A planetary robotics team needs small wheeled lunar rovers for mobility trials in its own pit of lunar soil simulant. It builds and repairs them itself, with hand tools and ordinary spares. The pit must show how a very light rover drives, turns on the spot, backs away from an obstacle and climbs, and what its forward camera sees.

The simulant is fine and abrasive, and must stay out of the drives and electronics. Heat from the electronics should leave upward, while the sides and underside take up little heat from warm ground. Some runs are made with the top in shade, facing a cold wall. Survival through a lunar night is not asked for.

The rover is lifted by the pit's hoist at one point and should hang about level. People will set it down roughly on one wheel or on its rear end. Charging and console access use the team's existing lead, without opening the body.

| Need | Target or limit |
|---|---|
| Yearly number | 5 |
| Mass, ready to run | 2 kg |
| Length × width × height, standing | 450 × 360 × 280 mm at most |
| Top speed, firm level ground | 0.1 m/s |
| Forward climb, firm ground | 10° |
| Clear height under the body | 60 mm |
| Running time | 8 h at a mean load of 9 W |
| Battery temperature, top in shade | 0 °C or above |
| Radio | 2.4 GHz wireless LAN, 20 m |
| Rough handling, upward | 65 N at the hoist point; 65 N on one wheel; 30 N at the rear ground contact |
| Hoist pin | 16 mm diameter |
| Service lead | M12, A-coded, 8 poles (IEC 61076-2-101); 17 V, 1 A |

---

**What 2 kg has to survive**

Two kilograms weigh 20 N, so 65 N on the hoist point or one wheel is about three times the rover's weight. These knocks size the structure; driving sizes the motors. I work out traction at 22.4 N, because my mass estimate is 2.28 kg.

**Two wheels and a tail**

Four driven wheels would steady the body, but one gearmotor with encoder weighs 138 g. Two more add 277 g before any wheel or bearing, and four wheels must scrub sideways to turn on the spot. I choose two wheels on one axis and a fixed tail skid. The tail ends 238 mm from the axis and carries about a quarter of the weight.

The price is reversing. Reverse torque lifts the tail, and only the weight resists: 22.4 N × 55 mm = 1.2 N·m. The controller must stop the wheels when the nose dips by 3°. Steeper slopes are climbed forward, after a turn on the spot.

**A wheel that grips without much mass**

The rim is a 6061 strip, 28 × 1.5 mm, rolled to 200 mm diameter and welded. Twelve T-section grousers take it to 250 mm. On hard ground the axle rises 125 × (1 − cos 15°) = 4.3 mm between tips; six grousers would make that 17 mm. Twelve leave 12.6 mm between their feet, where the 9.5 mm spoke screw heads sit; thirteen would leave less than 9 mm.

Three 8 mm spokes of 6061 tube press into a 7075 hub. If one horizontal spoke took the whole 65 N, the moment at the hub face would be 65 × 86 = 5.6 N·m and the stress about 127 MPa, against the 240 MPa at which 6061-T6 yields. The rim is less certain. Taken as a straight clamped strip between spokes, with the load on a grouser 78 mm from one and 130 mm from the other, it sees 65 × 78 × 130² / 208² = 2.0 N·m, or 235 MPa across a 5.5 mm spoke screw hole. Its curve relieves this, but the weld has lost temper, so I proof load each rim on the bench, screwed to its spokes, with 65 N on a grouser beside the weld.

**Torque from tip to motor**

A grouser can touch 125 × sin 15° = 32 mm ahead of the axle. On a 10° slope the weight then splits about evenly, 11 N on the wheels and 11 N on the tail. Climbing over the tip takes 11 N × 32 mm = 0.35 N·m, the slope 22.4 × sin 10° × 0.125 = 0.49, and tail drag at a friction of 0.5 another 11 × 0.5 × 0.125 = 0.69. The sum is 1.53 N·m. Two drives give 1.6 N·m lasting.

Each has a 22 mm brushless motor and a 455:1 planetary gearhead. At 0.8 N·m and 49% efficiency the motor gives 0.8 / (455 × 0.49) = 3.6 mN·m of its 6. Current is limited at 1.5 N·m.

**Keeping knocks off the gearhead**

Hanging the wheel on the 6 mm gearhead shaft would save an axle and two bearings, but the gearhead would take every knock. Putting the motor in the wheel fails on length: gearhead, motor and encoder measure 78 mm and the rim is 28 mm wide.

So the wheel has its own 8 mm axle of 303 stainless in two 688 bearings, 15 mm apart. A 65 N wheel load puts 65 × 37.5 / 15 = 163 N on the outer bearing and 29 MPa in the axle. An Oldham coupling carries torque and lets the shafts sit slightly off line. A wave washer preloads the bearings. A spring-loaded PTFE lip seals the axle, behind a labyrinth made by the hub's skirt.

**A wedge that clears the ground**

Standing, the body is pitched nearly 11° nose up. A flat floor would leave only 47 mm under its rear edge, so the belly rises 18.5° from behind the axle. Depth falls from 102 mm to 36 mm, and clearance stays above 80 mm.

A carbon shell needs a mould and laid-in inserts for five bodies a year; a folded aluminium box blocks the antenna. I sinter the shell in PA12 in one piece, with 1.6 mm walls. This lets me grow a bulkhead, drive knees, tail keels and cable anchors where loads and leads need them. Metal backing rings in the side walls keep the drive screws from clamping plastic.

The tail is an 18 × 1 mm 6061 tube, held by a tunnel in the belly and a milled socket. With 30 N at the tip, the bending at the belly is 26 N × 159 mm = 4.1 N·m, or 19 MPa.

**Heat up, lift up**

The deck is 1 mm 5052, folded and painted white. The board hangs under it, and thermal pads and aluminium blocks lead the motor drivers' heat into it. A single metallised PET film wraps sides and belly, with an opening at the antenna.

The lifting eye has a 19 mm hole for the 16 mm pin. A folded 36 × 10 mm channel under the deck carries its load to the flanks: 65 × 228 / 4 = 3.7 N·m gives about 70 MPa, and spares the board most of the bending.

**Energy, leads and camera**

Eight 18650 cells, four in series and two in parallel, hold 8 × 3.6 × 2.8 = 80.6 Wh. The run needs 72 Wh. The 9 W covers the 5 W pack heater full on, 0.6 W for the camera, 0.8 W for the radio, and 2.6 W for driving and control. A sintered cradle with an insulating lid encloses the cells.

Both motors stay in the body, so no cable crosses a joint. The harness is tied to the shell, with loops that reach the board while the deck stands in two forks. The camera looks 20° below the deck's plane, about 9° below the horizon as the rover stands.

**Making and opening five a year**

Flat pieces are laser cut and folded, drive parts turned, grousers sawn from section. None needs a dedicated mould. Motors, bearings, couplings, seals, cells and connectors are bought.

Backing rings, window and tail go in first, then drives, camera, fuse holder and film. Service panel, switch and closed battery follow, then the deck with its board. The wheels come last: each hub is locked to its axle before the rim covers the set screw. For service, the tape is peeled and renewed; with the wheel and the flank's screws off, a flank of film folds down to bare the drive screws. The fuse is changed from below.

**Check against the brief**

- Yearly number, 5: met by processes without part-specific moulds.
- Hand tools and ordinary spares: met for exchanging drives, board, battery and wheels, which screws hold. Spot-welded cells and pressed spokes are beyond hand tools, so packs and spoked hubs must be stocked finished.
- Mass, 2 kg: missed, at an estimated 2.28 kg. The cells and drives leave no cheap way to save 280 g; will the team accept 2.28 kg, plus what the castor and the stronger gearhead below may add?
- Size: met, about 392 × 326 × 250 mm with a grouser upright.
- Speed: met on firm ground. At 9 rpm, twelve 64.7 mm steps a turn give 0.116 m/s.
- 10° climb: missed by calculation. By calculation the lasting torque suffices by under 5%, and at a tip the wheels must pull 22.4 × sin 10° + 11 × 0.5 = 9.4 N with only about 11 N on them. At the same friction they grip with 5.5 N and slip. A swivelling castor must replace the skid, leaving 3.9 N plus rolling drag; it adds mass and a joint to seal. Its wheel size, trail and swivel seal have to be worked out, together with the rover's stance and the 30 N rear knock, and the climb then tested.
- Turning on the spot and level reversing: to be tested. Reverse has 1.2 N·m available, against 22.4 N × 32 mm = 0.72 N·m to climb over the tips, before tail drag.
- Clear height: met, above 80 mm.
- Running time: met at the cells' nominal capacity, with 12% in hand; with cold cells it is to be tested.
- Battery at 0 °C: not shown. I estimate 3 to 4 W, but with the cells down to 12 V the 5 W heater gives only 5 × (12 / 14.4)² = 3.5 W. It must be rated at least 5.8 W at 14.4 V, then tested; its thermostat keeps the mean draw to the need.
- Heat out through the top and in from the ground: to be tested. One film is not multilayer insulation, and does not suit hot soil.
- Radio at 20 m, camera view and dust sealing: to be tested.
- Hoist point, 65 N: to be tested. The channel holds by calculation, at 70 MPa against a yield of 160, but the deck's lips, the plastic walls at their screws and level hanging are unproven.
- Wheel, 65 N: to be tested, because of the rim weld. On a slanted grouser this knock also gives 65 × 0.032 = 2.1 N·m, above the gearhead's lasting 1.8, and there is no slip clutch. So I specify a gearhead that also bears 2.7 N·m momentarily; it may weigh more than the 79 g counted. The coupling's disc, rated 2.2 N·m, has only 5% in hand and is to be tested at that load. A hard sideways knock can still reach the gearhead through the coupling, which has 0.2 mm of room where the wave washer can give 0.45 mm. The axle needs a solid inward stop within that room.
- Rear contact, 30 N: tail stress is met, at 19 MPa against 240; its bonds and plastic seats, and the castor once fitted, are to be tested.
- Hoist pin: met, with 3 mm of play.
- Service lead: charging within 1 A is not shown, and a full charge is to be tested. The socket fits the lead, and four poles serve console and reset; the team must confirm the lead's pole assignment. Four cells are full at 16.8 V, and a blocking diode alone would leave nothing in hand: even a low-drop one takes about 0.2 V at the trickle that ends a charge, and 17 − 0.2 = 16.8 V. A poorer diode would leave the cells short, and a lead above 17 V would overcharge them until the protection board cut off. So a 4 g regulator on the main board, behind the diode, steps up or down and holds 16.8 V. At 0.8 A and an assumed 90% efficiency it takes 16.8 × 0.8 / 0.9 = 14.9 W. Behind a diode that drops 0.6 V, that is 14.9 / 16.4 = 0.91 A of the lead's 1 A. The regulator must prove at least 82% efficient, or be set to 0.7 A.

**Three changes before release**

The model that follows still has the skid, the 5 W heater and no inward axle stop. All three hold up its release; the mass awaits the team's answer.

design.py (build123d, millimetres) builds the pieces and their assembly, and ends with product, the parts list, where each made piece names the folder of its shop programs. Its other words: bodies: what moves as one, the first standing still; joins: how the copies of a body hold; joints: a tree, each at 0 in the pose drawn; couples: gears, screws, belts and cables; rolls: how it runs on the floor; cables: drawn only; order: each copy with the way it comes from, and how far; show: about six seconds of the product at work; along: threaded on before the wire is fixed; wobbles: wheels off centre; in_place: wound, tied or threaded where it sits; yearly: how many are made in a year; spec: the ratings, loads, sizes and flows of such a product; drives: what moves each axis; unit: two parts of one bought reducer or screw; tolerances: datums, sizes and fits that matter, by piece. Part 1 of 3:

FILE: design.py
"""Two-wheeled 2 kg lunar rover: hoop wheels on one axis, a tail skid, a foil-wrapped wedge body and a radiator deck.

Body sizes run from the middle of the wheel axis: x forward along the deck, y to the left, z square to the deck.
Drive sizes that end in _AT run outward along the wheel axis, tail sizes along the tail, both from the same point.
"""
import functools
import random
from math import asin, atan2, cos, degrees, radians, sin, tan

from build123d import *


# Threads
CLEAR = {2: 2.4, 3: 3.4, 4: 4.5, 5: 5.5}  # ISO 273 medium
LOOSE = {3: 3.8, 4: 5}  # where a sintered or folded piece sets the hole pattern
PITCH = {2: 0.4, 3: 0.5, 4: 0.7, 5: 0.8}
BUTTON_HEAD = {3: (5.7, 1.65, 2), 4: (7.6, 2.2, 2.5), 5: (9.5, 2.75, 3)}  # ISO 7380: across, high, key
CAP_HEAD = {2: (3.8, 2, 1.5), 3: (5.5, 3, 2.5)}  # ISO 4762
CLINCH_SHANK, CLINCH_D, CLINCH_H = 5.4, 7.9, 2  # self-clinching nut M4
SINK_D, INSERT_L, INSERT_HOLE_L, BOSS_D = 6.72, 4, 7, 9  # ISO 10642 M3 head; heat-set inserts
LEAD_IN = 0.4
DOWEL_D, DOWEL_L, DOWEL_CLEAR = 2.5, 10, 2.8  # ISO 2338

# Wheel
TRACK, RIM_D, RIM_W, RIM_T = 298, 200, 28, 1.5
GROUSERS, FOOT_L, GROUSER_H, GROUSER_T, GROUSER_FILLET = 12, 40, 25, 1.5, 1  # stock T, 40 x 25 x 1.5, its foot curved to the rim
RIVET_D, RIVET_HOLE, RIVET_ANGLE = 4.8, 5, 7
SPOKES, SPOKE_D = 3, 8
SPOKE_BORE, SPOKE_TAP_L, SPOKE_DRILL_L, SPOKE_ROOT, SPOKE_SEAT_L, SPOKE_PRESS, SPOKE_LEAD = 4, 11, 15, 5.5, 6.8, 0.04, 0.7
HUB_D, HUB_OUT, HUB_IN = 24, 8, 28
SKIRT_BORE, SKIRT_L, HUB_FLOOR, SOCKET_D, SET_SINK, REAM_STOCK, REAM_SHORT = 20.4, 16.5, 5, 7.8, 5.5, 0.2, 0.5
DRIVE_PIN_Z, DRIVE_PIN_R, PIN_SLOT_W, PIN_SLOT_R, PIN_SLOT_H = -9.5, 6.5, 2.55, 8, 4
RIM_R, TIP_R, STEP = RIM_D / 2, RIM_D / 2 + GROUSER_H, 360 / GROUSERS
SPOKE_L = RIM_R - RIM_T - 0.1 - SPOKE_ROOT
SPOKE_ANGLES = [30 + k * 360 / SPOKES for k in range(SPOKES)]
GROUSER_ANGLES = [STEP / 2 + k * STEP for k in range(GROUSERS)]
RIM_SEAM = SPOKE_ANGLES[0] + 180 / SPOKES
RIVET_ANGLES = [a + way * RIVET_ANGLE for a in GROUSER_ANGLES for way in (-1, 1)]
RIM_HOLES = [(a, RIVET_HOLE) for a in RIVET_ANGLES] + [(a + k * STEP, CLEAR[5]) for a in SPOKE_ANGLES for k in (0, 1)]

# Drive
GEAR_D, GEAR_L, MOTOR_L, ENCODER_L, RATIO = 22, 43, 26, 9, 455
GEAR_PILOT, GEAR_PCD, SHAFT_D, SHAFT_L, SHAFT_FLAT, GEAR_RING_D, MOTOR_NOSE_L = 12, 17, 6, 15, 2.5, 16, 3
BEARING_ID, BEARING_OD, BEARING_W = 8, 16, 5  # 688
SPACER_D, SPACER_ID, SPACER_L, SPACER_EDGE = 15.9, 14, 10, 0.3
FLANGE_D, FLANGE_T, FLANGE_PCD, PILOT_D, PILOT_PLAY, PILOT_L, NOSE_D, NOSE_L = 42, 3, 34, 22, 0.03, 8, 19.6, 19
LAND_D, SEAL_W, SEAL_GRIP, RETAINER_D, RETAINER_T, RETAINER_GROOVE, END_PLAY = 14.8, 4, 0.04, 16.8, 1, 1.1, 0.1  # seal 8 x 16 x 4; groove to DIN 472
RING_W, RING_R, RING_T, RING_LIP, RING_LIP_T, RING_BORE, DOWEL_PITCH = 33, 4.5, 5, 2.5, 1.5, 22.3, 28
MOUNT_D, MOUNT_FLOOR, MOUNT_FLANGE_T, MOUNT_DOWEL_L, ACCESS_D, ACCESS_ANGLE = 26, 3, 5, 3, 10, 105
COUPLING_D, COUPLING_HUB_L, DISC_T, DISC_BORE, TENON_W, TENON_H, TENON_PLAY, DISC_GAP = 19, 7.5, 7, 7.2, 5, 3, 0.05, 0.15  # Oldham coupling, size 19
HEAD_D, HEAD_L, SHOULDER_D, SHOULDER_L, TENON_LEAD = COUPLING_D, 5, 10.4, 4, 0.3
SEAT_D, SEAT_L, FLAT_W, FLAT_Y, AXLE_CHAMFER = 7.97, 17, 6, 3.4, 0.8
WAVE_T, CIRCLIP_T, CIRCLIP_GROOVE_D, CIRCLIP_GROOVE_W = 1.2, 0.8, 7.6, 0.9  # groove to DIN 471
AXLE_AT, HOUSING_AT, WHEEL_AT = 100, 106, TRACK / 2
RING_AT, DISC_AT = HOUSING_AT + PILOT_L - RING_T, AXLE_AT + TENON_H - DISC_GAP - DISC_T
COUPLING_AT, GEAR_AT = DISC_AT - DISC_GAP - COUPLING_HUB_L, DISC_AT - DISC_GAP - SHAFT_L
MOUNT_L, MOTOR_AT, COUPLING_SCREW_AT = RING_AT - GEAR_AT, GEAR_AT - GEAR_L, COUPLING_AT + COUPLING_HUB_L / 2
BEARINGS_AT = [AXLE_AT + HEAD_L + SHOULDER_L + k * (BEARING_W + SPACER_L) for k in (0, 1)]
WAVE_AT, RETAINER_AT = BEARINGS_AT[1] + BEARING_W, BEARINGS_AT[0] - END_PLAY - RETAINER_T
HOUSING_L, AXLE_L = PILOT_L + FLANGE_T + NOSE_L, WHEEL_AT + HUB_FLOOR - AXLE_AT
FLANGE_HOLES = [(FLANGE_PCD / 2 * cos(radians(a)), FLANGE_PCD / 2 * sin(radians(a))) for a in range(45, 360, 90)]
DOWELS = [(way * DOWEL_PITCH / 2, 0) for way in (-1, 1)]
GEAR_HOLES = [(GEAR_PCD / 2 * cos(radians(a)), GEAR_PCD / 2 * sin(radians(a))) for a in range(30, 360, 120)]

# Body
REAR_X, FRONT_X, HALF_W, TOP_Z, FLOOR_Z, CORNER_R = -257, 49, 117, 74, -28, 20
KNEE_X, BELLY_ANGLE, KNEE_R, EDGE_R = -60, 18.5, 150, 5
CHIN_X, CHIN_ANGLE, CHIN_R = 12, 15, 100
WALL, BAND_T, BAND_H, RIB_T, RIB_H, RIB_XS = 1.6, 2.6, 17, 1.6, 6, (-175, -109)
KEEL_H, KEEL_TOP, FRAME_X, WEB_X = 12, -1, -86, -50
DRIVE_BOSS_D, DRIVE_BORE, BOND_GAP, TUNNEL_D, TUNNEL_BORE, TUNNEL_AT = 51, 42.8, 0.3, 23, 18.4, 47
BULKHEAD_X, BULKHEAD_TOP, ARCH, PORT_D, PORT_YS, KNEE_BOX_W = 25, 26, (56, -23, 10), 24, (48, 80), 28  # arch: width, sill, crown
MID_X, BODY_L = (REAR_X + FRONT_X) / 2, FRONT_X - REAR_X
FILM, CRINKLE, FACETS, REAR_FACETS, GLAND_GAP = 0.2, 3, (32, 8), (22, 3), 1.4
FOLD_R, WRAP_R, SEAM_GAP, TAIL_SLIT = 2, 18, 0.5, (-86, -50, 20)  # slit: from, to, width
TAPE_T, TAPE_W, TAPE_DROP, SEAM_TAPE_W = 0.2, 11, 5, 12

# Deck and lifting eye
DECK_T, SIDE_SCREW_Z = 1, 64
DECK_GAP, LIP_H, LIP_SEAT_H = 0.5, 17, 0.4
REAR_SCREW_Y, FLANK_SCREW_X, CORNER_SCREW, BOND_SCREW = 76, -229, (34, 96), (-22, 91)
MID_SCREW_X = -40
BOARD_SCREWS = [(x, side * y) for x, y in ((-103, 23), (-53, 68), (-33, 17)) for side in (-1, 1)]
LUG_D, LUG_T, LUG_REACH, LUG_BARREL_D, LUG_BARREL_L = 6, 0.5, 10, 2.4, 4
REST_X, REST_Y, REST_Z, REST_W, REST_T, REST_DEPTH, REST_PLAY = -20, 76, 33, 4, 2.5, 6, 0.5  # where the deck's front edge stands for service
EYE_X, EYE_W, EYE_H, EYE_FOOT, EYE_T, EYE_HOLE, EYE_HOLE_Z, EYE_LIFT = -52, 30, 52, 33, 4, 19, 33, 5
EYE_SCREWS, EYE_WASHER_T = [(-23, 9), (-11, -9)], 1
BACKING_L, BACKING_W, BACKING_T = 22, 30, 5
BEAM_X, BEAM_W, BEAM_L, BEAM_H, BEAM_T = -65, 36, 222, 10, 1
DECK_Z, DECK_INSET = TOP_Z - DECK_T, BAND_T + DECK_GAP
BACKING_X = sum(x for x, _ in EYE_SCREWS) / len(EYE_SCREWS)

# Cable ties on the side walls: bundle diameter, and each tie's side, x and z
THICK_BUNDLE, THIN_BUNDLE, TIE_W, TIE_T, TIE_HEAD, TIE_LIFT, ANCHOR_L, ANCHOR_SLOT = 4.5, 3.3, 2.5, 0.9, (4.4, 4, 3.2), RIB_H + 0.5, 8, 3.4
MOTOR_TIE, FRONT_TIE, REAR_TIE = (-36, 31), (-75, 44), (-142, 44)
THICK_TIES, THIN_TIES = [(-1, *MOTOR_TIE), (1, *MOTOR_TIE), (1, *FRONT_TIE)], [(-1, *FRONT_TIE), (-1, *REAR_TIE), (1, *REAR_TIE)]

# Tail
TAIL_ANGLE, TAIL_L, TUBE_D, TUBE_WALL, TUBE_END, ROD_D, COLLAR_L, CONE_L = 19.5, 238, 18, 1, 186, 9.5, 2, 12
PLUG_D, PLUG_L, TAIL_SOCKET_AT, TAIL_SOCKET_L, TAIL_SOCKET_D, TAIL_BORE, TAIL_STOP, TAIL_STOP_D = 15.7, 12, 16, 24, 23, 18.2, 2, 14
EAR_T, EAR_SPAN, EAR_HOLE_Y, EAR_FILLET, PLUG_BORE = 4, 50, 20, 4.5, 12
TUBE_AT = TAIL_SOCKET_AT + TAIL_STOP
WRAP_RINGS, WRAP_TIGHT, WRAP_APEX, WRAP_SIDES = (38, 60, 74, 86, 97, 108, 119, 130, 138, 143, 153, 164, 176, 188), (138, 143), 213, 10

# Switch, fuse and service panel: down the belly from its rear edge, and across
SWITCH_ON_BELLY, SWITCH_THREAD, LEVER_TILT, LEVER_PIVOT = (21, -96), 8, 10, 5
PEG_X, PEG_D, PEG_OUT, PEG_PLATE_T = 9.5, 2.8, 7.5, 1
SERVICE_ON_BELLY, PANEL_SCREW_X, PANEL_SCREW_PITCH = (15, 28), 10, 40
SERVICE_THREAD, SERVICE_KEY, SERVICE_FLATS, SERVICE_FLANGE_T, SERVICE_L = 16, 7, 19, 3, 12  # key: from the axis to the flat on its thread
MATE_THREAD, MATE_DEPTH, CARRIER_D, POLE_CIRCLE, POLE_D, DUST_CAP_D, DUST_CAP_T = 12, 8, 8, 5.5, 0.8, 15, 2.5  # M12, A-coded, IEC 61076-2-101
FUSE_ON_BELLY, FUSE_THREAD, FUSE_KEY, FUSE_FLANGE_D, FUSE_FLANGE_T, FUSE_CAP_D, FUSE_CAP_L = (60, -60), 12, 5.25, 15, 2, 9, 6
FUSE_D, FUSE_L, FUSE_HOLDER_L, FUSE_LUG_L = 5, 20, 26, 5
DOUBLER_D, DOUBLER_T, PANEL_PLAY, KEY_PLAY = 26, 3.2, 0.5, 0.15
PANEL_W, PANEL_T, PANEL_LEG, PANEL_UPSTAND, PANEL_R = 112, 1, 28, 7, 2
PANEL_FACE = FILM + PANEL_T
PANEL_SCREWS = [(PANEL_SCREW_X, SERVICE_ON_BELLY[1] + way * PANEL_SCREW_PITCH / 2) for way in (-1, 1)]

# Battery
CELLS, CELL_D, CELL_L, CELL_PITCH, CELL_X, CELL_Z = 8, 18.4, 65.2, 19, -81.5, 11.5  # 18650, flat top
POLE_H, INSULATOR_D, INSULATOR_BORE, INSULATOR_T = 0.3, 18, 9, 0.3
POCKET_D, POCKET_L, SILL_H = 18.8, 66.2, 6  # for the largest 18650, 18.5 x 65.5 over its ring
CRADLE_L, CRADLE_W, CRADLE_T, SADDLE_X, SADDLE_W, SADDLE_H, POST_Y, FOOT_X = 71, 180, 2, 23, 6, 9, 84, 27.5
BOX_T, LID_T, LID_END_X, NOTCH_Z, LEAD_NOTCH_W, HEATER_NOTCH_W = 1.2, 0.5, -56.5, 20, 58, 8
SHELF_W, SHELF_Z, SHELF_BOSS_H, SHELF_X = 66, 14, 4, -52
PROTECTION_PITCH, POLE_PAD_Y, BATTERY_PLUG_X = 54, 21, -8
STRAP_W, STRAP_T, STRAP_LIP_H, CELL_PAD_T, CELL_PAD_SQUEEZE = 30, 1, 7, 5, 1.8
HEATER_T, HEATER_WRAP, CUT_OUT, SENSE_X = 0.2, 30, (9, 4, 2.5), -21  # wrap: degrees to each side of a cell's top
STRIP_T, STRIP_W, STRIP_END, TAB_W, TAB_H = 0.2, 10, 6, 6, 11.5
CELL_PAD_W, BOX_W, CELL_TOP = STRAP_W - 4 * STRAP_T, CELLS * CELL_PITCH + 2 * BOX_T + 0.4, CELL_Z + CELL_D / 2
CELL_YS = [(k - (CELLS - 1) / 2) * CELL_PITCH for k in range(CELLS)]
CELL_SEATS = [Pos(0, y, CELL_Z) * Rot(0, (-90, 90)[k // 2 % 2], 0) * Pos(0, 0, -CELL_L / 2) for k, y in enumerate(CELL_YS)]
LID_Z = CELL_TOP + HEATER_T + CELL_PAD_T - CELL_PAD_SQUEEZE
STRAP_Z, STRAP_SCREWS = LID_Z + LID_T, [(0, way * POST_Y) for way in (-1, 1)]
CRADLE_FEET = [(sx * FOOT_X, sy * POST_Y) for sx in (-1, 1) for sy in (-1, 1)]
SHELF_SCREWS = [(SHELF_X, way * PROTECTION_PITCH / 2) for way in (-1, 1)]

# Board, camera and antenna
BOARD_X, BOARD_L, BOARD_W, BOARD_T, BOARD_R, BOARD_GAP, BOARD_HOLE = -63, 94, 148, 1.6, 4, 12, 3.2
DRIVER_XY, RADIO_XY, RADIO_H = (-42, 46), (-88, 54), 3.2
REGULATOR_XY, REGULATOR_SIZE = (-80, -42), (24, 20, 5)
PAD_X, PAD_W, PAD_L, PAD_T, HEAT_BLOCK_H = -38.5, 15, 18, 7, 6
POWER_XY, PHASE_XY, SENSOR_XY, CAMERA_PLUG_XY, SERVICE_PLUG_XY = (-103, -61), (-22, 58), (-22, 34), (-22, 0), (-104, 0)
HEATER_PLUG_XY, BOND_PAD_XY = (-104, 35), (BOND_SCREW[0], 70)
LENS_X, LENS_Z, CAMERA_TILT, LENS_D, CAMERA_BOARD, CAMERA_PITCH, CAMERA_BACK, LENS_HOLE = 42, 32, 20, 14, 33, 28, 20, 18
BRACKET_W, BRACKET_T, BRACKET_EAR_T, BRACKET_SCREW, BRACKET_Z = 37, 6, 3, (40, 27), 40
WINDOW_Z, PANE_D, PANE_T, PANE_OPENING = 28, 42, 1.5, 34
ANTENNA_Y, ANTENNA_Z, ANTENNA_SIZE, ANTENNA_FENCE, RADIO_WINDOW = 62, 38, (11, 40, 2.5), 1, (32, 64, 5)  # window in the foil: half a wave long
BOARD_Z = DECK_Z - BOARD_GAP

# Stance: on the grouser tips and the round end of the tail
SPOKE_POSE = {"right": 62.5, "left": 32.5}
LEAN = radians(min(abs(SPOKE_POSE["right"] - SPOKE_ANGLES[0] + a - 270) for a in GROUSER_ANGLES))
AXLE_Z = TIP_R * cos(LEAN) + GROUSER_T / 2 * sin(LEAN)
NOSE_UP = degrees(asin((AXLE_Z - ROD_D / 2) / (TAIL_L - ROD_D / 2))) - TAIL_ANGLE

BASE, HANGING = (Align.CENTER, Align.CENTER, Align.MIN), (Align.CENTER, Align.CENTER, Align.MAX)
FLIP = Rot(180, 0, 0)


def belly_z(x):
    return FLOOR_Z + max(0, (KNEE_X - x) * tan(radians(BELLY_ANGLE)), (x - CHIN_X) * tan(radians(CHIN_ANGLE)))


def up(z):
    return Pos(0, 0, z)


def radial(angle, r):
    """A frame at radius r whose z points away from the wheel axis."""
    return Rot(0, 0, angle) * Pos(r, 0, 0) * Rot(0, 90, 0)


# Frames in the body; z points outward, except on the belly and the front wall, where it points inward.
SIDES = [Rot(90, 0, 0), Rot(0, 0, 180) * Rot(90, 0, 0)]
AHEAD, ASTERN = Rot(0, 90, 0), Rot(0, -90, 0)
BELLY = Pos(REAR_X, 0, belly_z(REAR_X)) * Rot(0, BELLY_ANGLE, 0)
TAIL = Rot(0, -90 - TAIL_ANGLE, 0)
LOOK = Rot(0, 90 + CAMERA_TILT, 0)
WINDOW = Pos(FRONT_X - WALL, 0, WINDOW_Z) * ASTERN
OUTER_SCREWS = [Pos(REAR_X, way * REAR_SCREW_Y, SIDE_SCREW_Z) * ASTERN for way in (-1, 1)]
OUTER_SCREWS += [Pos(x, 0, SIDE_SCREW_Z) * side * up(HALF_W) for x in (FLANK_SCREW_X, MID_SCREW_X) for side in SIDES]
CORNER_SEATS = [Pos(CORNER_SCREW[0], way * CORNER_SCREW[1], DECK_Z) for way in (-1, 1)]
CRADLE_SEATS = [Pos(CELL_X + x, y, 0) for x, y in CRADLE_FEET]
TAIL_SEATS = [TAIL * Pos(0, way * EAR_HOLE_Y, TAIL_SOCKET_AT + TAIL_SOCKET_L / 2) * AHEAD for way in (-1, 1)]
BRACKET_SEATS = [Pos(BRACKET_SCREW[0], way * BRACKET_SCREW[1], BRACKET_Z) for way in (-1, 1)]
PANEL_SEATS = [BELLY * Pos(x, y, 0) * FLIP for x, y in PANEL_SCREWS]
SHELL_INSERTS = CORNER_SEATS + CRADLE_SEATS + TAIL_SEATS + BRACKET_SEATS + PANEL_SEATS
CRADLE_INSERTS = [Pos(x, y, SHELF_Z + SHELF_BOSS_H) for x, y in SHELF_SCREWS] + [Pos(x, y, LID_Z) for x, y in STRAP_SCREWS]
CAMERA_SEATS = [LOOK * Pos(x * CAMERA_PITCH / 2, y * CAMERA_PITCH / 2, -CAMERA_BACK) * FLIP for x in (-1, 1) for y in (-1, 1)]
SWITCH_SEAT, SERVICE_SEAT, FUSE_SEAT = (BELLY * Pos(*place) * FLIP for place in (SWITCH_ON_BELLY, SERVICE_ON_BELLY, FUSE_ON_BELLY))
SWITCH_HOLES = [(SWITCH_SEAT, SWITCH_THREAD + PANEL_PLAY), (SWITCH_SEAT * Pos(PEG_X, 0, 0), PEG_D + PANEL_PLAY)]
ANTENNA_SEAT = Pos(FRONT_X - WALL, ANTENNA_Y, ANTENNA_Z) * ASTERN
RADIO_WINDOW_SEAT = ANTENNA_SEAT * up(-WALL) * FLIP
# In its rests the deck leans forward on the two front ledges; x runs across the deck's lip, z up its plate.
REST = Pos(REST_X, 0, REST_Z) * Rot(0, degrees(atan2(CORNER_SCREW[0] - BOSS_D / 2 - REST_X, DECK_Z - REST_Z)), 0)
LEVER = up(LEVER_PIVOT) * Rot(0, -LEVER_TILT, 0)
# Round openings in the blanket: frame on the shell's outside, and diameter
BLANKET_HOLES = [(side * up(HALF_W), NOSE_D + GLAND_GAP) for side in SIDES] + [(at, LOOSE[4]) for at in OUTER_SCREWS] + [(at, 4) for at in PANEL_SEATS]
BLANKET_HOLES += [*SWITCH_HOLES, (SERVICE_SEAT, SERVICE_THREAD + PANEL_PLAY), (FUSE_SEAT, FUSE_FLANGE_D + 2), (WINDOW * up(-WALL) * FLIP, PANE_OPENING)]


# ---------------------------------------------------------------- wheel

def make_rim():
    with BuildPart() as rim:
        with BuildSketch():
            Circle(RIM_R)
            Circle(RIM_R - RIM_T, mode=Mode.SUBTRACT)
        extrude(amount=RIM_W / 2, both=True)
        for angle, d in RIM_HOLES:
            with Locations(radial(angle, RIM_R)):
                Cylinder(d / 2, 4 * RIM_T, mode=Mode.SUBTRACT)
    return rim.part


def grouser_section():
    """A T whose foot has the rim's radius before it is fitted, so its rivets only clamp; the blade points along x."""
    with BuildSketch() as section:
        with Locations((-RIM_R, 0)):
            Circle(RIM_R + GROUSER_T)
            Circle(RIM_R, mode=Mode.SUBTRACT)
        spread = TIP_R * tan(FOOT_L / 2 / (RIM_R + GROUSER_T / 2))
        Polygon((-RIM_R, 0), (GROUSER_H, -spread), (GROUSER_H, spread), align=None, mode=Mode.INTERSECT)
        with Locations((GROUSER_T / 2, 0)):
            Rectangle(GROUSER_H - GROUSER_T / 2, GROUSER_T, align=(Align.MIN, Align.CENTER))
        fillet(section.vertices().sort_by_distance((0, 0, 0))[:2], GROUSER_FILLET)
    return section.sketch


GROUSER_HOLES = [Pos(-RIM_R, 0, 0) * radial(way * RIVET_ANGLE, RIM_R + GROUSER_T) for way in (-1, 1)]


def make_grouser():
    with BuildPart() as grouser:
        extrude(grouser_section(), amount=RIM_W / 2, both=True)
        with Locations(*GROUSER_HOLES):
            Cylinder(RIVET_HOLE / 2, 4 * GROUSER_T, mode=Mode.SUBTRACT)
    return grouser.part


def make_spoke():
    """Its root is pressed into the hub, down to the socket's floor."""
    with BuildPart() as spoke:
        Cylinder((SOCKET_D + SPOKE_PRESS) / 2, SPOKE_SEAT_L, align=BASE)
        with Locations(up(SPOKE_L)):
            Cylinder(SPOKE_D / 2, SPOKE_L - SPOKE_SEAT_L, align=HANGING)
        chamfer(circles(spoke, (SOCKET_D + SPOKE_PRESS, 0)), SPOKE_LEAD)
        chamfer(circles(spoke, (SPOKE_D, SPOKE_L)), LEAD_IN)
        Cylinder(SPOKE_BORE / 2, SPOKE_L, align=BASE, mode=Mode.SUBTRACT)
        with Locations(up(SPOKE_L)):
            Hole((5 - PITCH[5]) / 2, SPOKE_DRILL_L)
            Hole(5 / 2, SPOKE_TAP_L)
    return spoke.part


def make_hub():
    """Its skirt runs over the housing's nose as a dust labyrinth. A slot takes the axle's drive pin, which brings the set screw over its flat."""
    with BuildPart() as hub:
        with Locations(up(-HUB_IN)):
            Cylinder(HUB_D / 2, HUB_IN + HUB_OUT, align=BASE)
            Cylinder(SKIRT_BORE / 2, SKIRT_L, align=BASE, mode=Mode.SUBTRACT)
            Cylinder(BEARING_ID / 2, HUB_IN + HUB_FLOOR - REAM_SHORT, align=BASE, mode=Mode.SUBTRACT)
            Cylinder((BEARING_ID - REAM_STOCK) / 2, HUB_IN + HUB_FLOOR, align=BASE, mode=Mode.SUBTRACT)
        chamfer(circles(hub, (HUB_D, HUB_OUT), (HUB_D, -HUB_IN), (SKIRT_BORE, -HUB_IN), (BEARING_ID, SKIRT_L - HUB_IN)), LEAD_IN)
        with BuildSketch(Plane.XY.offset(SKIRT_L - HUB_IN)):
            SlotCenterPoint((0, 0), (0, PIN_SLOT_R - PIN_SLOT_W / 2), PIN_SLOT_W)
            Rectangle(HUB_D, HUB_D, align=(Align.CENTER, Align.MAX), mode=Mode.SUBTRACT)
        extrude(amount=PIN_SLOT_H, mode=Mode.SUBTRACT)
        for angle in SPOKE_ANGLES:
            with Locations(radial(angle, SPOKE_ROOT)):
                Cylinder((SOCKET_D - REAM_STOCK) / 2, HUB_D, align=BASE, mode=Mode.SUBTRACT)
            with Locations(radial(angle, SPOKE_ROOT + REAM_SHORT)):
                Cylinder(SOCKET_D / 2, HUB_D, align=BASE, mode=Mode.SUBTRACT)
        with Locations(radial(90, HUB_D / 2)):
            CounterSinkHole(4 / 2, SET_SINK / 2, HUB_D / 2, 90)
    return hub.part


def circles(builder, *wanted):
    """The round edges about z with these diameters and heights."""
    return [e for e in builder.edges().filter_by(GeomType.CIRCLE)
            if any(abs(2 * e.radius - d) < 0.001 and (e.arc_center - Vector(0, 0, z)).length < 0.001 for d, z in wanted)]


# ---------------------------------------------------------------- drive

def make_coupling_hub():
    with BuildPart() as hub:
        Cylinder(COUPLING_D / 2, COUPLING_HUB_L + TENON_H, align=BASE)
        with Locations(up(COUPLING_HUB_L)), GridLocations(0, COUPLING_D + TENON_W - TENON_PLAY, 1, 2):
            Box(COUPLING_D, COUPLING_D, TENON_H, align=BASE, mode=Mode.SUBTRACT)
        Hole(SHAFT_D / 2)
        with Locations(up(COUPLING_HUB_L / 2) * radial(90, COUPLING_D / 2)):
            Hole(3 / 2, COUPLING_D / 2)
    return hub.part


def make_coupling_disc():
    """It slides on two crossed tenons, so the gearhead takes no offset from the axle. Its bore clears the shaft's end wherever the hub is set."""
    with BuildPart() as disc:
        Cylinder(COUPLING_D / 2, DISC_T, align=BASE)
        Box(2 * COUPLING_D, TENON_W, TENON_H, align=BASE, mode=Mode.SUBTRACT)
        with Locations(up(DISC_T)):
            Box(TENON_W, 2 * COUPLING_D, TENON_H, align=HANGING, mode=Mode.SUBTRACT)
        Hole(DISC_BORE / 2)
    return disc.part


def make_axle():
    """Its head is the driven half of the Oldham coupling, with the full diameter and tenon of a size 19 hub."""
    with BuildPart() as axle:
        Cylinder(HEAD_D / 2, HEAD_L, align=BASE)
        Cylinder(SHOULDER_D / 2, HEAD_L + SHOULDER_L, align=BASE)
        Cylinder(BEARING_ID / 2, AXLE_L - SEAT_L, align=BASE)
        Cylinder(SEAT_D / 2, AXLE_L, align=BASE)
        chamfer(circles(axle, (HEAD_D, 0), (HEAD_D, HEAD_L)), TENON_LEAD)
        with GridLocations(HEAD_D + TENON_W - TENON_PLAY, 0, 2, 1):
            Box(HEAD_D, HEAD_D, TENON_H, align=BASE, mode=Mode.SUBTRACT)
        chamfer(axle.faces().sort_by(Axis.Z)[0].edges().filter_by(Axis.Y), TENON_LEAD)
        chamfer(circles(axle, (SEAT_D, AXLE_L)), AXLE_CHAMFER)
        with BuildSketch(Plane.XY.offset(WAVE_AT + WAVE_T + CIRCLIP_T - AXLE_AT)):
            Circle(BEARING_ID)
            Circle(CIRCLIP_GROOVE_D / 2, mode=Mode.SUBTRACT)
        extrude(amount=-CIRCLIP_GROOVE_W, mode=Mode.SUBTRACT)
        with Locations(up(WHEEL_AT - AXLE_AT) * radial(90, FLAT_Y)):
            Box(FLAT_W, 2 * SEAT_D, SEAT_D, align=BASE, mode=Mode.SUBTRACT)
        with Locations(up(WHEEL_AT + DRIVE_PIN_Z - AXLE_AT) * radial(90, 0)):
            Cylinder(DOWEL_D / 2, 2 * SEAT_D, mode=Mode.SUBTRACT)
    return axle.part


def make_drive_housing():
    """Both bearings lie in one bore, between its land and a retaining ring."""
    with BuildPart() as housing:
        Cylinder((PILOT_D - PILOT_PLAY) / 2, PILOT_L, align=BASE)
        with Locations(up(PILOT_L)):
            Cylinder(FLANGE_D / 2, FLANGE_T, align=BASE)
        Cylinder(NOSE_D / 2, HOUSING_L, align=BASE)
        Hole(LAND_D / 2)
        Cylinder(BEARING_OD / 2, WAVE_AT - HOUSING_AT, align=BASE, mode=Mode.SUBTRACT)
        with Locations(up(HOUSING_L)):
            Cylinder(BEARING_OD / 2, SEAL_W, align=HANGING, mode=Mode.SUBTRACT)
        chamfer(circles(housing, (PILOT_D - PILOT_PLAY, 0), (BEARING_OD, 0), (FLANGE_D, PILOT_L), (NOSE_D, HOUSING_L), (BEARING_OD, HOUSING_L)), LEAD_IN)
        with Locations(up(RETAINER_AT - HOUSING_AT)):
            Cylinder(RETAINER_D / 2, RETAINER_GROOVE, align=BASE, mode=Mode.SUBTRACT)
        with Locations(*[Pos(x, y, PILOT_L + FLANGE_T) for x, y in FLANGE_HOLES]):
            CounterSinkHole(CLEAR[3] / 2, SINK_D / 2, FLANGE_T, 90)
        with Locations(*DOWELS):
            Hole(DOWEL_CLEAR / 2)
    return housing.part


def ring_outline(grown=0.0):
    with BuildSketch() as outline:
        RectangleRounded(RING_W + 2 * grown, RING_W + 2 * grown, RING_R + grown)
    return outline.sketch


def make_backing_ring():
    """Its square keys it in the side wall, which lies between its lip and the housing's flange; the drive's screws clamp only metal."""
    with BuildPart() as ring:
        extrude(ring_outline(RING_LIP), amount=RING_LIP_T)
        extrude(ring_outline(), amount=RING_T)
        Hole(RING_BORE / 2)
        chamfer(ring.faces().sort_by(Axis.Z)[-1].edges(), LEAD_IN)
        with Locations(*FLANGE_HOLES):
            Hole(CLEAR[3] / 2)
        with Locations(*DOWELS):
            Hole(DOWEL_D / 2)
    return ring.part


MOUNT_ACCESS = up(COUPLING_SCREW_AT - GEAR_AT) * radial(ACCESS_ANGLE, MOUNT_D / 2)


def make_motor_mount():
    """Its bores centre the gearhead on the housing's pilot; the hole in its barrel lets in a feeler and the key for the coupling's set screw."""
    with BuildPart() as mount:
        Cylinder(MOUNT_D / 2, MOUNT_L, align=BASE)
        with Locations(up(MOUNT_L)):
            Cylinder(FLANGE_D / 2, MOUNT_FLANGE_T, align=HANGING)
            Cylinder(PILOT_D / 2, MOUNT_L - MOUNT_FLOOR, align=HANGING, mode=Mode.SUBTRACT)
        Hole(GEAR_PILOT / 2)
        chamfer(circles(mount, (FLANGE_D, MOUNT_L), (PILOT_D, MOUNT_L), (MOUNT_D, 0), (GEAR_PILOT, 0)), LEAD_IN)
        with Locations(*FLANGE_HOLES):
            Hole(3 / 2)
        with Locations(*GEAR_HOLES):
            Hole(CLEAR[2] / 2, MOUNT_FLOOR)
        with Locations(*[Pos(x, y, MOUNT_L) for x, y in DOWELS]):
            Hole(DOWEL_CLEAR / 2, MOUNT_DOWEL_L)
        with Locations(MOUNT_ACCESS):
            Hole(ACCESS_D / 2, ACCESS_D / 2)
    return mount.part


def make_sleeve(outside, bore, length, edge=0.0):
    """Spacers, washers and plain rings."""
    with BuildPart() as sleeve:
        Cylinder(outside / 2, length, align=BASE)
        if edge:
            chamfer(sleeve.edges().filter_by(GeomType.CIRCLE), edge)
        Hole(bore / 2)
    return sleeve.part


def make_bearing_spacer():
    return make_sleeve(SPACER_D, SPACER_ID, SPACER_L, SPACER_EDGE)


def make_gearhead():
    with BuildPart() as case:
        Cylinder(GEAR_D / 2, GEAR_L, align=HANGING)
        Cylinder(GEAR_PILOT / 2 - 0.01, 1.5, align=BASE)
        with Locations(up(-8)):
            Cylinder(GEAR_RING_D / 2, GEAR_L - 8, align=HANGING, mode=Mode.SUBTRACT)
        Hole(SHAFT_D / 2 + 0.05)
        with Locations(*GEAR_HOLES):
            Hole(2 / 2, 4.5)
    return case.part


def make_gearhead_output():
    with BuildPart() as output:
        with Locations(up(SHAFT_L)):
            Cylinder(SHAFT_D / 2 - 0.01, SHAFT_L + GEAR_L - 8, align=HANGING)
        chamfer(output.edges().sort_by(Axis.Z)[-1], LEAD_IN)
        with Locations(*[up(-8.2 - 7 * k) for k in range(4)]):
            Cylinder(GEAR_RING_D / 2 - 0.2, 5.8, align=HANGING)
        with Locations((0, SHAFT_FLAT, SHAFT_L)):
            Box(SHAFT_D, SHAFT_D, SHAFT_L - 4, align=(Align.CENTER, Align.MIN, Align.MAX), mode=Mode.SUBTRACT)
    return output.part


def make_motor_stator():
    with BuildPart() as stator:
        Cylinder(GEAR_D / 2, MOTOR_L, align=HANGING)
        chamfer(stator.edges().filter_by(GeomType.CIRCLE), LEAD_IN)
        Cylinder(GEAR_RING_D / 2, MOTOR_NOSE_L, align=BASE)
        Cylinder(GEAR_RING_D / 2, MOTOR_L + 1.5, align=HANGING)
        with Locations(up(-MOTOR_L / 2)):
            Cylinder(5.3, MOTOR_L - 7.6, mode=Mode.SUBTRACT)
        Hole(1.05)
    return stator.part


def make_motor_rotor():
    with BuildPart() as rotor:
        Cylinder(1, 7, align=BASE)
        Cylinder(1, MOTOR_L + 4.5, align=HANGING)
        with Locations(up(-MOTOR_L / 2)):
            Cylinder(5, MOTOR_L - 8)
    return rotor.part


def make_encoder():
    with BuildPart() as encoder:
        Cylinder(GEAR_D / 2, ENCODER_L, align=HANGING)
        chamfer(encoder.edges().filter_by(GeomType.CIRCLE), LEAD_IN)
        Cylinder(GEAR_RING_D / 2, 5.5, align=HANGING, mode=Mode.SUBTRACT)
    return encoder.part


def make_shaft_seal():
    with BuildPart() as seal:
        with BuildSketch(Plane.XZ):
            r, bore = BEARING_OD / 2 + SEAL_GRIP, BEARING_ID / 2 - SEAL_GRIP
            Polygon((bore + 1, 0), (r, 0), (r, SEAL_W), (r - 1, SEAL_W), (r - 1, 1), (bore + 1.6, 1), (bore + 0.8, SEAL_W - 0.5), (bore, SEAL_W - 0.5), (bore, SEAL_W - 1.5), align=None)
        revolve(axis=Axis.Z)
    return seal.part


def make_retaining_ring():
    with BuildPart() as ring:
        add(make_sleeve(RETAINER_D, 13.5, RETAINER_T))
        Box(4, RETAINER_D, RETAINER_T, align=(Align.CENTER, Align.MIN, Align.MIN), mode=Mode.SUBTRACT)
    return ring.part


def make_circlip():
    with BuildPart() as clip:
        with BuildSketch():
            with Locations((0, -0.3)):
                Circle(5)
            with Locations((-1.7, 5), (1.7, 5)):
                Circle(1.5)
                Circle(0.6, mode=Mode.SUBTRACT)
            Circle(CIRCLIP_GROOVE_D / 2, mode=Mode.SUBTRACT)
            Rectangle(0.8, 8, align=(Align.CENTER, Align.MIN), mode=Mode.SUBTRACT)
        extrude(amount=CIRCLIP_T)
    return clip.part


# ---------------------------------------------------------------- body

def plan(inset):
    """The body's outline from above, drawn in by inset."""
    with BuildSketch() as outline:
        with Locations((MID_X, 0)):
            RectangleRounded(BODY_L - 2 * inset, 2 * (HALF_W - inset), CORNER_R - inset)
    return outline.sketch


@functools.cache
def hull(inset, top):
    """The wedge, drawn in all round by inset, up to the height top."""
    with BuildPart() as wedge:
        with BuildSketch(Plane.XZ) as side:
            ends = [(x, belly_z(x)) for x in (REAR_X - 20, KNEE_X, CHIN_X, FRONT_X + 20)]
            Polygon(*ends, (FRONT_X + 20, 2 * TOP_Z), (REAR_X - 20, 2 * TOP_Z), align=None)
            fillet(side.vertices().sort_by_distance((KNEE_X, FLOOR_Z, 0))[0], KNEE_R)
            fillet(side.vertices().sort_by_distance((CHIN_X, FLOOR_Z, 0))[0], CHIN_R)
            if inset:
                offset(amount=-inset)
        extrude(amount=2 * HALF_W, both=True)
        extrude(up(top) * plan(inset), amount=-2 * TOP_Z, mode=Mode.INTERSECT)
        if inset < EDGE_R:
            walls = wedge.faces().filter_by(lambda face: abs(face.normal_at().Z) < 0.01)
            fillet([edge for edge in walls.edges() if edge.bounding_box().max.Z < top - 1], EDGE_R - inset)
    return wedge.part


def tail_frame():
    """Two keels, a web and a cross frame, which lead the tail's moment from the floor into the walls."""
    with BuildPart(mode=Mode.PRIVATE) as frame:
        with BuildSketch(Plane.XY.offset(KEEL_TOP)):
            with Locations(*[(RIB_XS[1], way * EAR_HOLE_Y) for way in (-1, 1)]):
                Rectangle(FRONT_X - RIB_XS[1], RIB_T, align=(Align.MIN, Align.CENTER))
            with Locations((WEB_X, 0)):
                Rectangle(RIB_T, 2 * EAR_HOLE_Y)
            with Locations((FRAME_X, 0)):
                Rectangle(RIB_T, 2 * HALF_W)
        extrude(amount=FLOOR_Z)
        add(up(WALL + KEEL_H) * hull(0, TOP_Z), mode=Mode.SUBTRACT)
    return frame.part


def drive_frame():
    """A bulkhead behind the drives ties them together; in front of each, a knee ties it to the front wall."""
    width, sill, crown = ARCH
    with BuildPart(mode=Mode.PRIVATE) as frame:
        with BuildSketch(Plane.YZ.offset(-BULKHEAD_X)):
            with Locations((0, BULKHEAD_TOP)):
                Rectangle(2 * HALF_W, BULKHEAD_TOP - FLOOR_Z, align=(Align.CENTER, Align.MAX))
            with Locations((0, (sill + crown) / 2)):
                RectangleRounded(width, crown - sill, RIB_H, mode=Mode.SUBTRACT)
            with Locations(*[(way * y, 0) for y in PORT_YS for way in (-1, 1)]):
                Circle(PORT_D / 2, mode=Mode.SUBTRACT)
        extrude(amount=RIB_T / 2, both=True)
        with Locations(*[(BULKHEAD_X - RIB_T / 2, way * (HALF_W - KNEE_BOX_W / 2), BULKHEAD_TOP) for way in (-1, 1)]):
            Box(RIB_T, KNEE_BOX_W, BULKHEAD_TOP - FLOOR_Z, align=(Align.MIN, Align.CENTER, Align.MAX))
            Box(FRONT_X - BULKHEAD_X, KNEE_BOX_W, RIB_T, align=(Align.MIN, Align.CENTER, Align.MAX))
    return frame.part


def keyed(d, key, turns):
    """A round with flats at key from its axis, facing these ways."""
    with BuildSketch() as outline:
        Circle(d / 2)
        with Locations(*[Rot(0, 0, turn) * Pos(key, 0) for turn in turns]):
            Rectangle(d, d, align=(Align.MIN, Align.CENTER), mode=Mode.SUBTRACT)
    return outline.sketch


def service_key(hole=False):
    """The section of the service socket's thread, or the D hole for it."""
    return keyed(SERVICE_THREAD + hole * PANEL_PLAY, SERVICE_KEY + hole * KEY_PLAY, [0])


def fuse_key(hole=False):
    """The section of the fuse holder's thread, or the hole with two flats for it."""
    return keyed(FUSE_THREAD + hole * PANEL_PLAY, FUSE_KEY + hole * KEY_PLAY, [90, 270])


def on_wall(side, x, z):
    """A frame on the inside of the right (-1) or left (1) wall, with z inward."""
    return Pos(x, side * (HALF_W - WALL), z) * Rot(90 * side, 0, 0)


def tie_anchor(bundle):
    """A bridge along x, which carries a bundle clear of the ribs; its tie passes under it."""
    with BuildPart(mode=Mode.PRIVATE) as anchor:
        with Locations(up(TIE_LIFT - bundle / 2)):
            Cylinder(bundle / 2, ANCHOR_L, rotation=(0, 90, 0))
            with GridLocations((ANCHOR_L + ANCHOR_SLOT) / 2, 0, 2, 1):
                Box((ANCHOR_L - ANCHOR_SLOT) / 2, bundle, TIE_LIFT - bundle / 2 + WALL / 2, align=HANGING)
    return anchor.part


def deck_rest():
    """A fork on the bulkhead, which takes the deck's front lip."""
    with BuildPart(mode=Mode.PRIVATE) as rest:
        with BuildSketch(Plane.XZ):
            heel, toe = [(REST * Pos(x, 0, -REST_T)).position for x in (REST_T, -LIP_H - REST_PLAY - REST_T)]
            tips = [(REST * Pos(x, 0, z)).position for x, z in ((REST_T, REST_T), (0, REST_T), (0, 0), (-LIP_H - REST_PLAY, 0), (-LIP_H - REST_PLAY, REST_DEPTH), (-LIP_H - REST_PLAY - REST_T, REST_DEPTH))]
            Polygon(*[(p.X, p.Z) for p in (heel, *tips, toe)], *[(-BULKHEAD_X + way * RIB_T, BULKHEAD_TOP - 2 * RIB_H) for way in (-1, 1)], align=None)
        extrude(amount=REST_W / 2, both=True)
    return rest.part


def make_body_shell():
    band_z = TOP_Z - BAND_H
    with BuildPart() as shell:
        add(hull(0, TOP_Z))
        add(hull(WALL, band_z), mode=Mode.SUBTRACT)
        extrude(up(band_z) * plan(BAND_T), amount=BAND_H, mode=Mode.SUBTRACT)
        with BuildPart():  # ribs, posts and bosses, all kept inside the skin
            with Locations(*[(x, 0, band_z) for x in RIB_XS]):
                Box(RIB_T, 2 * HALF_W, 2 * TOP_Z, align=HANGING)
            add(hull(WALL + RIB_H, TOP_Z), mode=Mode.SUBTRACT)
            add(tail_frame())
            add(drive_frame())
            with Locations(*[(0, way * REST_Y, 0) for way in (-1, 1)]):
                add(deck_rest())
            for bundle, ties in ((THICK_BUNDLE, THICK_TIES), (THIN_BUNDLE, THIN_TIES)):
                add([on_wall(*tie) * tie_anchor(bundle) for tie in ties])
            with Locations(ANTENNA_SEAT):
                Box(*[size + 4 * ANTENNA_FENCE for size in ANTENNA_SIZE[:2]], 2 * ANTENNA_FENCE)
            with Locations(SWITCH_SEAT, SERVICE_SEAT, FUSE_SEAT):
                Cylinder(DOUBLER_D / 2, DOUBLER_T, align=HANGING)
            with Locations(*[at * up(-BAND_T) for at in OUTER_SCREWS]):
                Cone(BOSS_D / 2, BOSS_D / 2 + 2, LIP_SEAT_H, align=HANGING)
            with Locations(*CRADLE_SEATS, *TAIL_SEATS):
                Cylinder(BOSS_D / 2, 40, align=HANGING)
            with Locations(*PANEL_SEATS):
                Cylinder(BOSS_D / 2, INSERT_HOLE_L + WALL, align=HANGING)
            with Locations(*[side * up(RING_AT + RING_LIP_T) for side in SIDES]):
                Cylinder(DRIVE_BOSS_D / 2, 2 * RING_T, align=BASE)
            with Locations(TAIL * up(TUNNEL_AT)):
                Cylinder(TUNNEL_D / 2, TUNNEL_AT, align=BASE)
            with Locations(WINDOW):
                Cylinder(PANE_D / 2 + WALL, 2 * PANE_T)
            with BuildSketch(Plane.XY.offset(BRACKET_Z)):
                for way in (-1, 1):
                    SlotCenterPoint((FRONT_X, way * BRACKET_SCREW[1]), (BRACKET_SCREW[0], way * BRACKET_SCREW[1]), BOSS_D)
            extrude(amount=-INSERT_HOLE_L - WALL)
            with BuildSketch(Plane.XY.offset(DECK_Z)):  # a ledge for the deck in each corner
                for sx in (-1, 1):
                    for sy in (-1, 1):
                        corner = (MID_X + sx * (BODY_L / 2 - BAND_T), sy * (HALF_W - BAND_T))
                        SlotCenterPoint(corner, (MID_X + sx * (CORNER_SCREW[0] - MID_X), sy * CORNER_SCREW[1]), BOSS_D)
            extrude(amount=-INSERT_HOLE_L - WALL)
            add(hull(WALL / 2, TOP_Z), mode=Mode.INTERSECT)
        for side in SIDES:
            extrude(side * up(RING_AT) * ring_outline(BOND_GAP), amount=RING_T, mode=Mode.SUBTRACT)
            with Locations(side * up(RING_AT + RING_T - BOND_GAP)):
                Cylinder(DRIVE_BORE / 2, RING_T, align=BASE, mode=Mode.SUBTRACT)
        with Locations(TAIL * up(TUNNEL_AT - 1)):
            Cylinder(TUNNEL_BORE / 2, 2 * TUNNEL_AT, align=BASE, mode=Mode.SUBTRACT)
        with Locations(WINDOW):
            Cylinder(PANE_D / 2 + 0.3, PANE_T, align=BASE, mode=Mode.SUBTRACT)
            Hole(PANE_OPENING / 2, 2 * WALL)
        with Locations(ANTENNA_SEAT):
            Box(*[size + ANTENNA_FENCE for size in ANTENNA_SIZE[:2]], ANTENNA_FENCE, align=BASE, mode=Mode.SUBTRACT)
        for seat, d in SWITCH_HOLES:
            with Locations(seat):
                Hole(d / 2, DOUBLER_T + 1)
        for seat, key in ((SERVICE_SEAT, service_key), (FUSE_SEAT, fuse_key)):
            extrude(seat * key(hole=True), amount=DOUBLER_T + 1, both=True, mode=Mode.SUBTRACT)
        with Locations(*SHELL_INSERTS):
            Hole((3 + 1) / 2, INSERT_HOLE_L)
        with Locations(*OUTER_SCREWS):
            Hole(LOOSE[4] / 2, DECK_INSET)
    return shell.part


def faceted(triangles, layer):
    """The solid that one face of a crinkled film encloses: layer 0 is the inner face, 1 the outer."""
    faces = [Face(Wire.make_polygon([node[layer] for node in corners])) for corners in triangles]
    return Solid(Shell(faces)).fix()


def split_quads(quads, dice):
    turned = [q[1:] + q[:1] if dice.random() < 0.5 else q for q in quads]
    return [half for q in turned for half in (q[:3], q[2:] + q[:1])]


# The blanket's cross folds, from the rear: place, and the angle through which the film turns
CROSS_FOLDS = [(REAR_X, 90 - BELLY_ANGLE), (KNEE_X, BELLY_ANGLE), (CHIN_X, CHIN_ANGLE), (FRONT_X, 90 - CHIN_ANGLE)]
HEMS = {x: FOLD_R * tan(radians(angle / 2)) for x, angle in CROSS_FOLDS}
SEAM_XS, END_FOLD_Y, FLANK_FOLD_Y = (REAR_X + WRAP_R, FRONT_X - WRAP_R), HALF_W - WRAP_R - SEAM_GAP, HALF_W - FOLD_R
FLANK_FOLD = ((WRAP_R + SEAM_GAP) / cos(radians(BELLY_ANGLE)), (KNEE_X - REAR_X) / cos(radians(BELLY_ANGLE)) - FOLD_R)  # down the belly

def wrap_plan(out):
    """The blanket's outline from above, so far outside its inner face."""
    with BuildSketch() as outline:
        with Locations((MID_X, 0)):
            RectangleRounded(BODY_L + 2 * out, 2 * (HALF_W + out), WRAP_R + out)
    return outline.sketch


def belly_corners():
    """Half of the blanket's belly from above: its corners are cut away inside the end flaps' wings."""
    turns = [radians(a) for a in (0, 30, 60, 90)]
    arc = [(WRAP_R - (WRAP_R - 3 * FOLD_R) * cos(a), END_FOLD_Y + (FLANK_FOLD_Y - END_FOLD_Y) * sin(a)) for a in turns]
    return [(REAR_X + x, y) for x, y in arc] + [(FRONT_X - x, y) for x, y in reversed(arc)]


def flank_corners():
    """A flank of the blanket from the side; it hangs on the belly by its first edge."""
    hinge = [(BELLY * Pos(along, 0, FOLD_R)).position for along in FLANK_FOLD]
    rear, front = hinge[0].X, SEAM_XS[1] - SEAM_GAP
    return [*[(p.X, p.Z) for p in hinge], (KNEE_X + 2 * FOLD_R, FLOOR_Z + SEAM_GAP), *[(x, belly_z(x) + SEAM_GAP) for x in (CHIN_X, front)], (front, TOP_Z), (rear, TOP_Z)]


def crinkles(side, start, end, lowest, facets):
    """A crinkled field on the wall with the frame side, and its outline. It is fullest where the wall is deep, and lies flat under tape and screws."""
    dice, (columns, rows), top = random.Random(3), facets, TOP_Z - TAPE_DROP - 1

    @functools.cache
    def on_shell(i, k):
        foot = start + (end - start) * ((i + (0 < i < columns) * dice.uniform(-0.35, 0.35)) / columns)
        low = belly_z(foot.X) + lowest
        return Vector(foot.X, foot.Y, low + (top - low) * (k + (0 < k < rows) * dice.uniform(-0.35, 0.35)) / rows)

    border = [(i, 0) for i in range(columns)] + [(columns, k) for k in range(rows)] + [(i, rows) for i in range(columns, 0, -1)] + [(0, k) for k in range(rows, 0, -1)]
    triangles = split_quads([[(i, k), (i + 1, k), (i + 1, k + 1), (i, k + 1)] for i in range(columns) for k in range(rows)], dice)
    flat = {*border, *[c for corners in triangles for c in corners if any((on_shell(*n) - at.position).length < BUTTON_HEAD[4][0] for n in corners for at in OUTER_SCREWS)]}

    @functools.cache
    def node(i, k):
        lift = 0 if (i, k) in flat else CRINKLE * dice.random() ** 2 * (TOP_Z - belly_z(on_shell(i, k).X)) / (TOP_Z - FLOOR_Z)
        return tuple(on_shell(i, k) + side.z_axis.direction * (lift + t) for t in (0, FILM))

    skins = [Face(Wire.make_polygon([node(*c)[layer] for c in corners])) for corners in triangles for layer in (0, 1)]
    edges = [Face(Wire.make_polygon([*node(*a), *reversed(node(*b))])) for a, b in zip(border, border[1:] + border[:1])]
    return Solid(Shell(skins + edges)).fix(), Face(Wire.make_polygon([on_shell(*c) for c in border]))


def make_blanket(crinkled=True):
    """One flat cross of foil, folded up round the shell and taped. With its tape and screws off, a flank folds down and bares the drive's screws."""
    with BuildPart() as blanket:
        with BuildSketch(Plane.XZ):  # belly
            with BuildLine():
                ends = [(x, belly_z(x) + 2 * FOLD_R) for x in (REAR_X, FRONT_X)]
                FilletPolyline(ends[0], *[(x, belly_z(x)) for x, _ in CROSS_FOLDS], ends[1], radius=FOLD_R)
                offset(amount=FILM, side=Side.RIGHT)
            make_face()
        extrude(amount=HALF_W, both=True)
        with BuildSketch(Plane.XY.offset(TOP_Z)):
            half = [(REAR_X - 1, END_FOLD_Y), *belly_corners(), (FRONT_X + 1, END_FOLD_Y)]
            Polygon(*[(x, -y) for x, y in half], *reversed(half), align=None)
            with Locations((TAIL_SLIT[0], 0)):
                Rectangle(TAIL_SLIT[1] - TAIL_SLIT[0], TAIL_SLIT[2], align=(Align.MIN, Align.CENTER), mode=Mode.SUBTRACT)
        extrude(amount=-2 * TOP_Z, mode=Mode.INTERSECT)
        with BuildPart():  # end flaps, whose wings wrap round the corners
            extrude(up(TOP_Z) * (wrap_plan(FILM) - wrap_plan(0)), amount=-2 * TOP_Z)
            with BuildSketch(Plane.XZ):
                for end, seam, out in ((REAR_X, SEAM_XS[0], -1), (FRONT_X, SEAM_XS[1], 1)):
                    hem = [(end + out, belly_z(end) + HEMS[end]), *[(x, belly_z(x) + HEMS[end]) for x in (end, seam)]]
                    Polygon(*[*hem, (seam, TOP_Z), (end + out, TOP_Z)][::-out], align=None)
            extrude(amount=2 * HALF_W, both=True, mode=Mode.INTERSECT)
            if crinkled:
                field, outline = crinkles(ASTERN, *[Vector(REAR_X, way * END_FOLD_Y) for way in (-1, 1)], PANEL_UPSTAND + 1, REAR_FACETS)
                extrude(outline, amount=1, both=True, mode=Mode.SUBTRACT)
                add(field)
        with BuildPart():  # flanks
            with BuildSketch(Plane.XZ.offset(HALF_W)):
                Polygon(*flank_corners(), align=None)
            extrude(amount=FILM)
            if crinkled:
                field, outline = crinkles(SIDES[0], *[Vector(x + way * (SEAM_TAPE_W / 2 + 1), -HALF_W) for x, way in zip(SEAM_XS, (1, -1))], 2 * FOLD_R, FACETS)
                extrude(outline, amount=1, both=True, mode=Mode.SUBTRACT)
                add(field)
            fold = BELLY * Pos(sum(FLANK_FOLD) / 2, -FLANK_FOLD_Y, -FILM) * FLIP * Rot(0, 0, 90)
            extrude(fold * lip_section(FILM, FOLD_R, FOLD_R + 2 * FILM), amount=(FLANK_FOLD[1] - FLANK_FOLD[0]) / 2, both=True)
            mirror(about=Plane.XZ)
        add([at * Solid.make_cylinder(d / 2, CRINKLE + 2, Plane.XY.offset(-1)) for at, d in BLANKET_HOLES], mode=Mode.SUBTRACT)
        with BuildSketch(Plane(RADIO_WINDOW_SEAT)):
            RectangleRounded(*RADIO_WINDOW)
        extrude(amount=1, both=True, mode=Mode.SUBTRACT)
    return blanket.part


def lip_section(thickness, radius, drop):
    """A flange folded down by 90 degrees; the origin is where the bend starts, on the sheet's top."""
    with BuildSketch(Plane.XZ) as section:
        with Locations((0, -radius - thickness)):
            Circle(radius + thickness)
            Circle(radius, mode=Mode.SUBTRACT)
            Rectangle(radius + thickness, radius + thickness, align=Align.MIN, mode=Mode.INTERSECT)
        with Locations((radius, -drop)):
            Rectangle(thickness, drop - radius - thickness, align=Align.MIN)
    return section.sketch


def straight_lips(inset, set_back):
    """For each side of the plan: a frame in the middle of its edge, x outward, and half its flange's length."""
    sides = zip(range(0, 360, 90), [(BODY_L / 2, HALF_W), (HALF_W, BODY_L / 2)] * 2)
    return [(Pos(MID_X, 0, 0) * Rot(0, 0, turn) * Pos(reach - inset, 0, 0), run - set_back) for turn, (reach, run) in sides]


DECK_FLAT_INSET = DECK_INSET + 2 * DECK_T
DECK_LIPS = straight_lips(DECK_FLAT_INSET, CORNER_R)
DECK_HOLES = [(x, y, CLEAR[3]) for x, y in BOARD_SCREWS] + [(EYE_X + x, y, CLEAR[5]) for x, y in EYE_SCREWS]
DECK_HOLES += [(x, way * y, d) for (x, y), d in ((CORNER_SCREW, LOOSE[3]), (BOND_SCREW, CLEAR[3])) for way in (-1, 1)]


def make_radiator_deck():
    with BuildPart() as deck:
        extrude(up(DECK_Z) * plan(DECK_FLAT_INSET), amount=DECK_T)
        for edge, half in DECK_LIPS:
            extrude(up(TOP_Z) * edge * lip_section(DECK_T, DECK_T, LIP_H), amount=half, both=True)
        for x, y, d in DECK_HOLES:
            with Locations((x, y, TOP_Z)):
                Hole(d / 2, DECK_T)
        with Locations(*OUTER_SCREWS):
            Hole(CLINCH_SHANK / 2, 2 * DECK_INSET)
    return deck.part


def make_edge_tape():
    """Laps deck and blanket all round."""
    with BuildPart() as tape:
        extrude(up(TOP_Z + TAPE_T) * wrap_plan(FILM + TAPE_T), amount=-TAPE_DROP)
        fillet(tape.faces().sort_by(Axis.Z)[-1].edges(), 2 * TAPE_T)
        extrude(up(TOP_Z) * wrap_plan(FILM), amount=-TAPE_DROP, mode=Mode.SUBTRACT)
        extrude(up(TOP_Z) * plan(TAPE_W), amount=TAPE_T, mode=Mode.SUBTRACT)
    return tape.part


def seam_span(seam):
    """Lower and upper end of the tape over a seam of the blanket."""
    return max(belly_z(seam + way * SEAM_TAPE_W / 2) for way in (-1, 1)) + FOLD_R, TOP_Z + TAPE_T - TAPE_DROP


def make_seam_tape(seam):
    """Closes a corner of the blanket; it lies on the right flank, and turned over on the left."""
    low, high = seam_span(seam)
    with BuildPart() as tape:
        with BuildSketch():
            add(wrap_plan(FILM + TAPE_T))
            add(wrap_plan(FILM), mode=Mode.SUBTRACT)
            with Locations((seam, -HALF_W)):
                Rectangle(SEAM_TAPE_W, WRAP_R, mode=Mode.INTERSECT)
        extrude(amount=(high - low) / 2, both=True)
    return tape.part


def make_lifting_eye():
    with BuildPart() as eye:
        with BuildSketch(Plane.XZ) as section:
            Polygon((0, 0), (0, EYE_H), (-EYE_T, EYE_H), (-EYE_T, EYE_T), (-EYE_FOOT, EYE_T), (-EYE_FOOT, 0), align=None)
            fillet(section.vertices().sort_by_distance((0, 0, 0))[0], EYE_T / 2)
        extrude(amount=EYE_W / 2, both=True)
        with BuildSketch(Plane.YZ):
            SlotCenterPoint((0, 0), (0, EYE_H - EYE_W / 2), EYE_W)
            with Locations((0, EYE_HOLE_Z)):
                Circle(EYE_HOLE / 2, mode=Mode.SUBTRACT)
        extrude(amount=-EYE_FOOT, mode=Mode.INTERSECT)
        with Locations(*[(x, y, EYE_T) for x, y in EYE_SCREWS]):
            Hole(CLEAR[5] / 2, EYE_T)
    return eye.part


def make_eye_backing_plate():
    with BuildPart() as plate:
        with BuildSketch():
            RectangleRounded(BACKING_L, BACKING_W, 3)
            with Locations(*[(x - BACKING_X, y) for x, y in EYE_SCREWS]):
                Circle(5 / 2, mode=Mode.SUBTRACT)
        extrude(amount=BACKING_T)
    return plate.part


def make_service_panel():
    """Lies under the belly, and turns up round its rear edge."""
    with BuildPart() as panel:
        with BuildSketch(Plane.XZ):
            with BuildLine() as inside:
                upstand = Vector(-sin(radians(BELLY_ANGLE)), cos(radians(BELLY_ANGLE))) * PANEL_UPSTAND
                FilletPolyline(upstand, (0, 0), (PANEL_LEG, 0), radius=PANEL_R)
                offset(amount=PANEL_T, side=Side.RIGHT, closed=False)
                Line(upstand, upstand + upstand.normalized().rotate(Axis.Z, 90) * PANEL_T)
                FilletPolyline(upstand, (0, 0), (PANEL_LEG, 0), radius=PANEL_R)
                Line((PANEL_LEG, 0), (PANEL_LEG, -PANEL_T))
            make_face()
        extrude(amount=PANEL_W / 2, both=True)
        extrude(panel_holes(), amount=-PANEL_T, mode=Mode.SUBTRACT)
    return panel.part


PANEL_SHIFT = FILM * tan(radians(90 - BELLY_ANGLE) / 2)
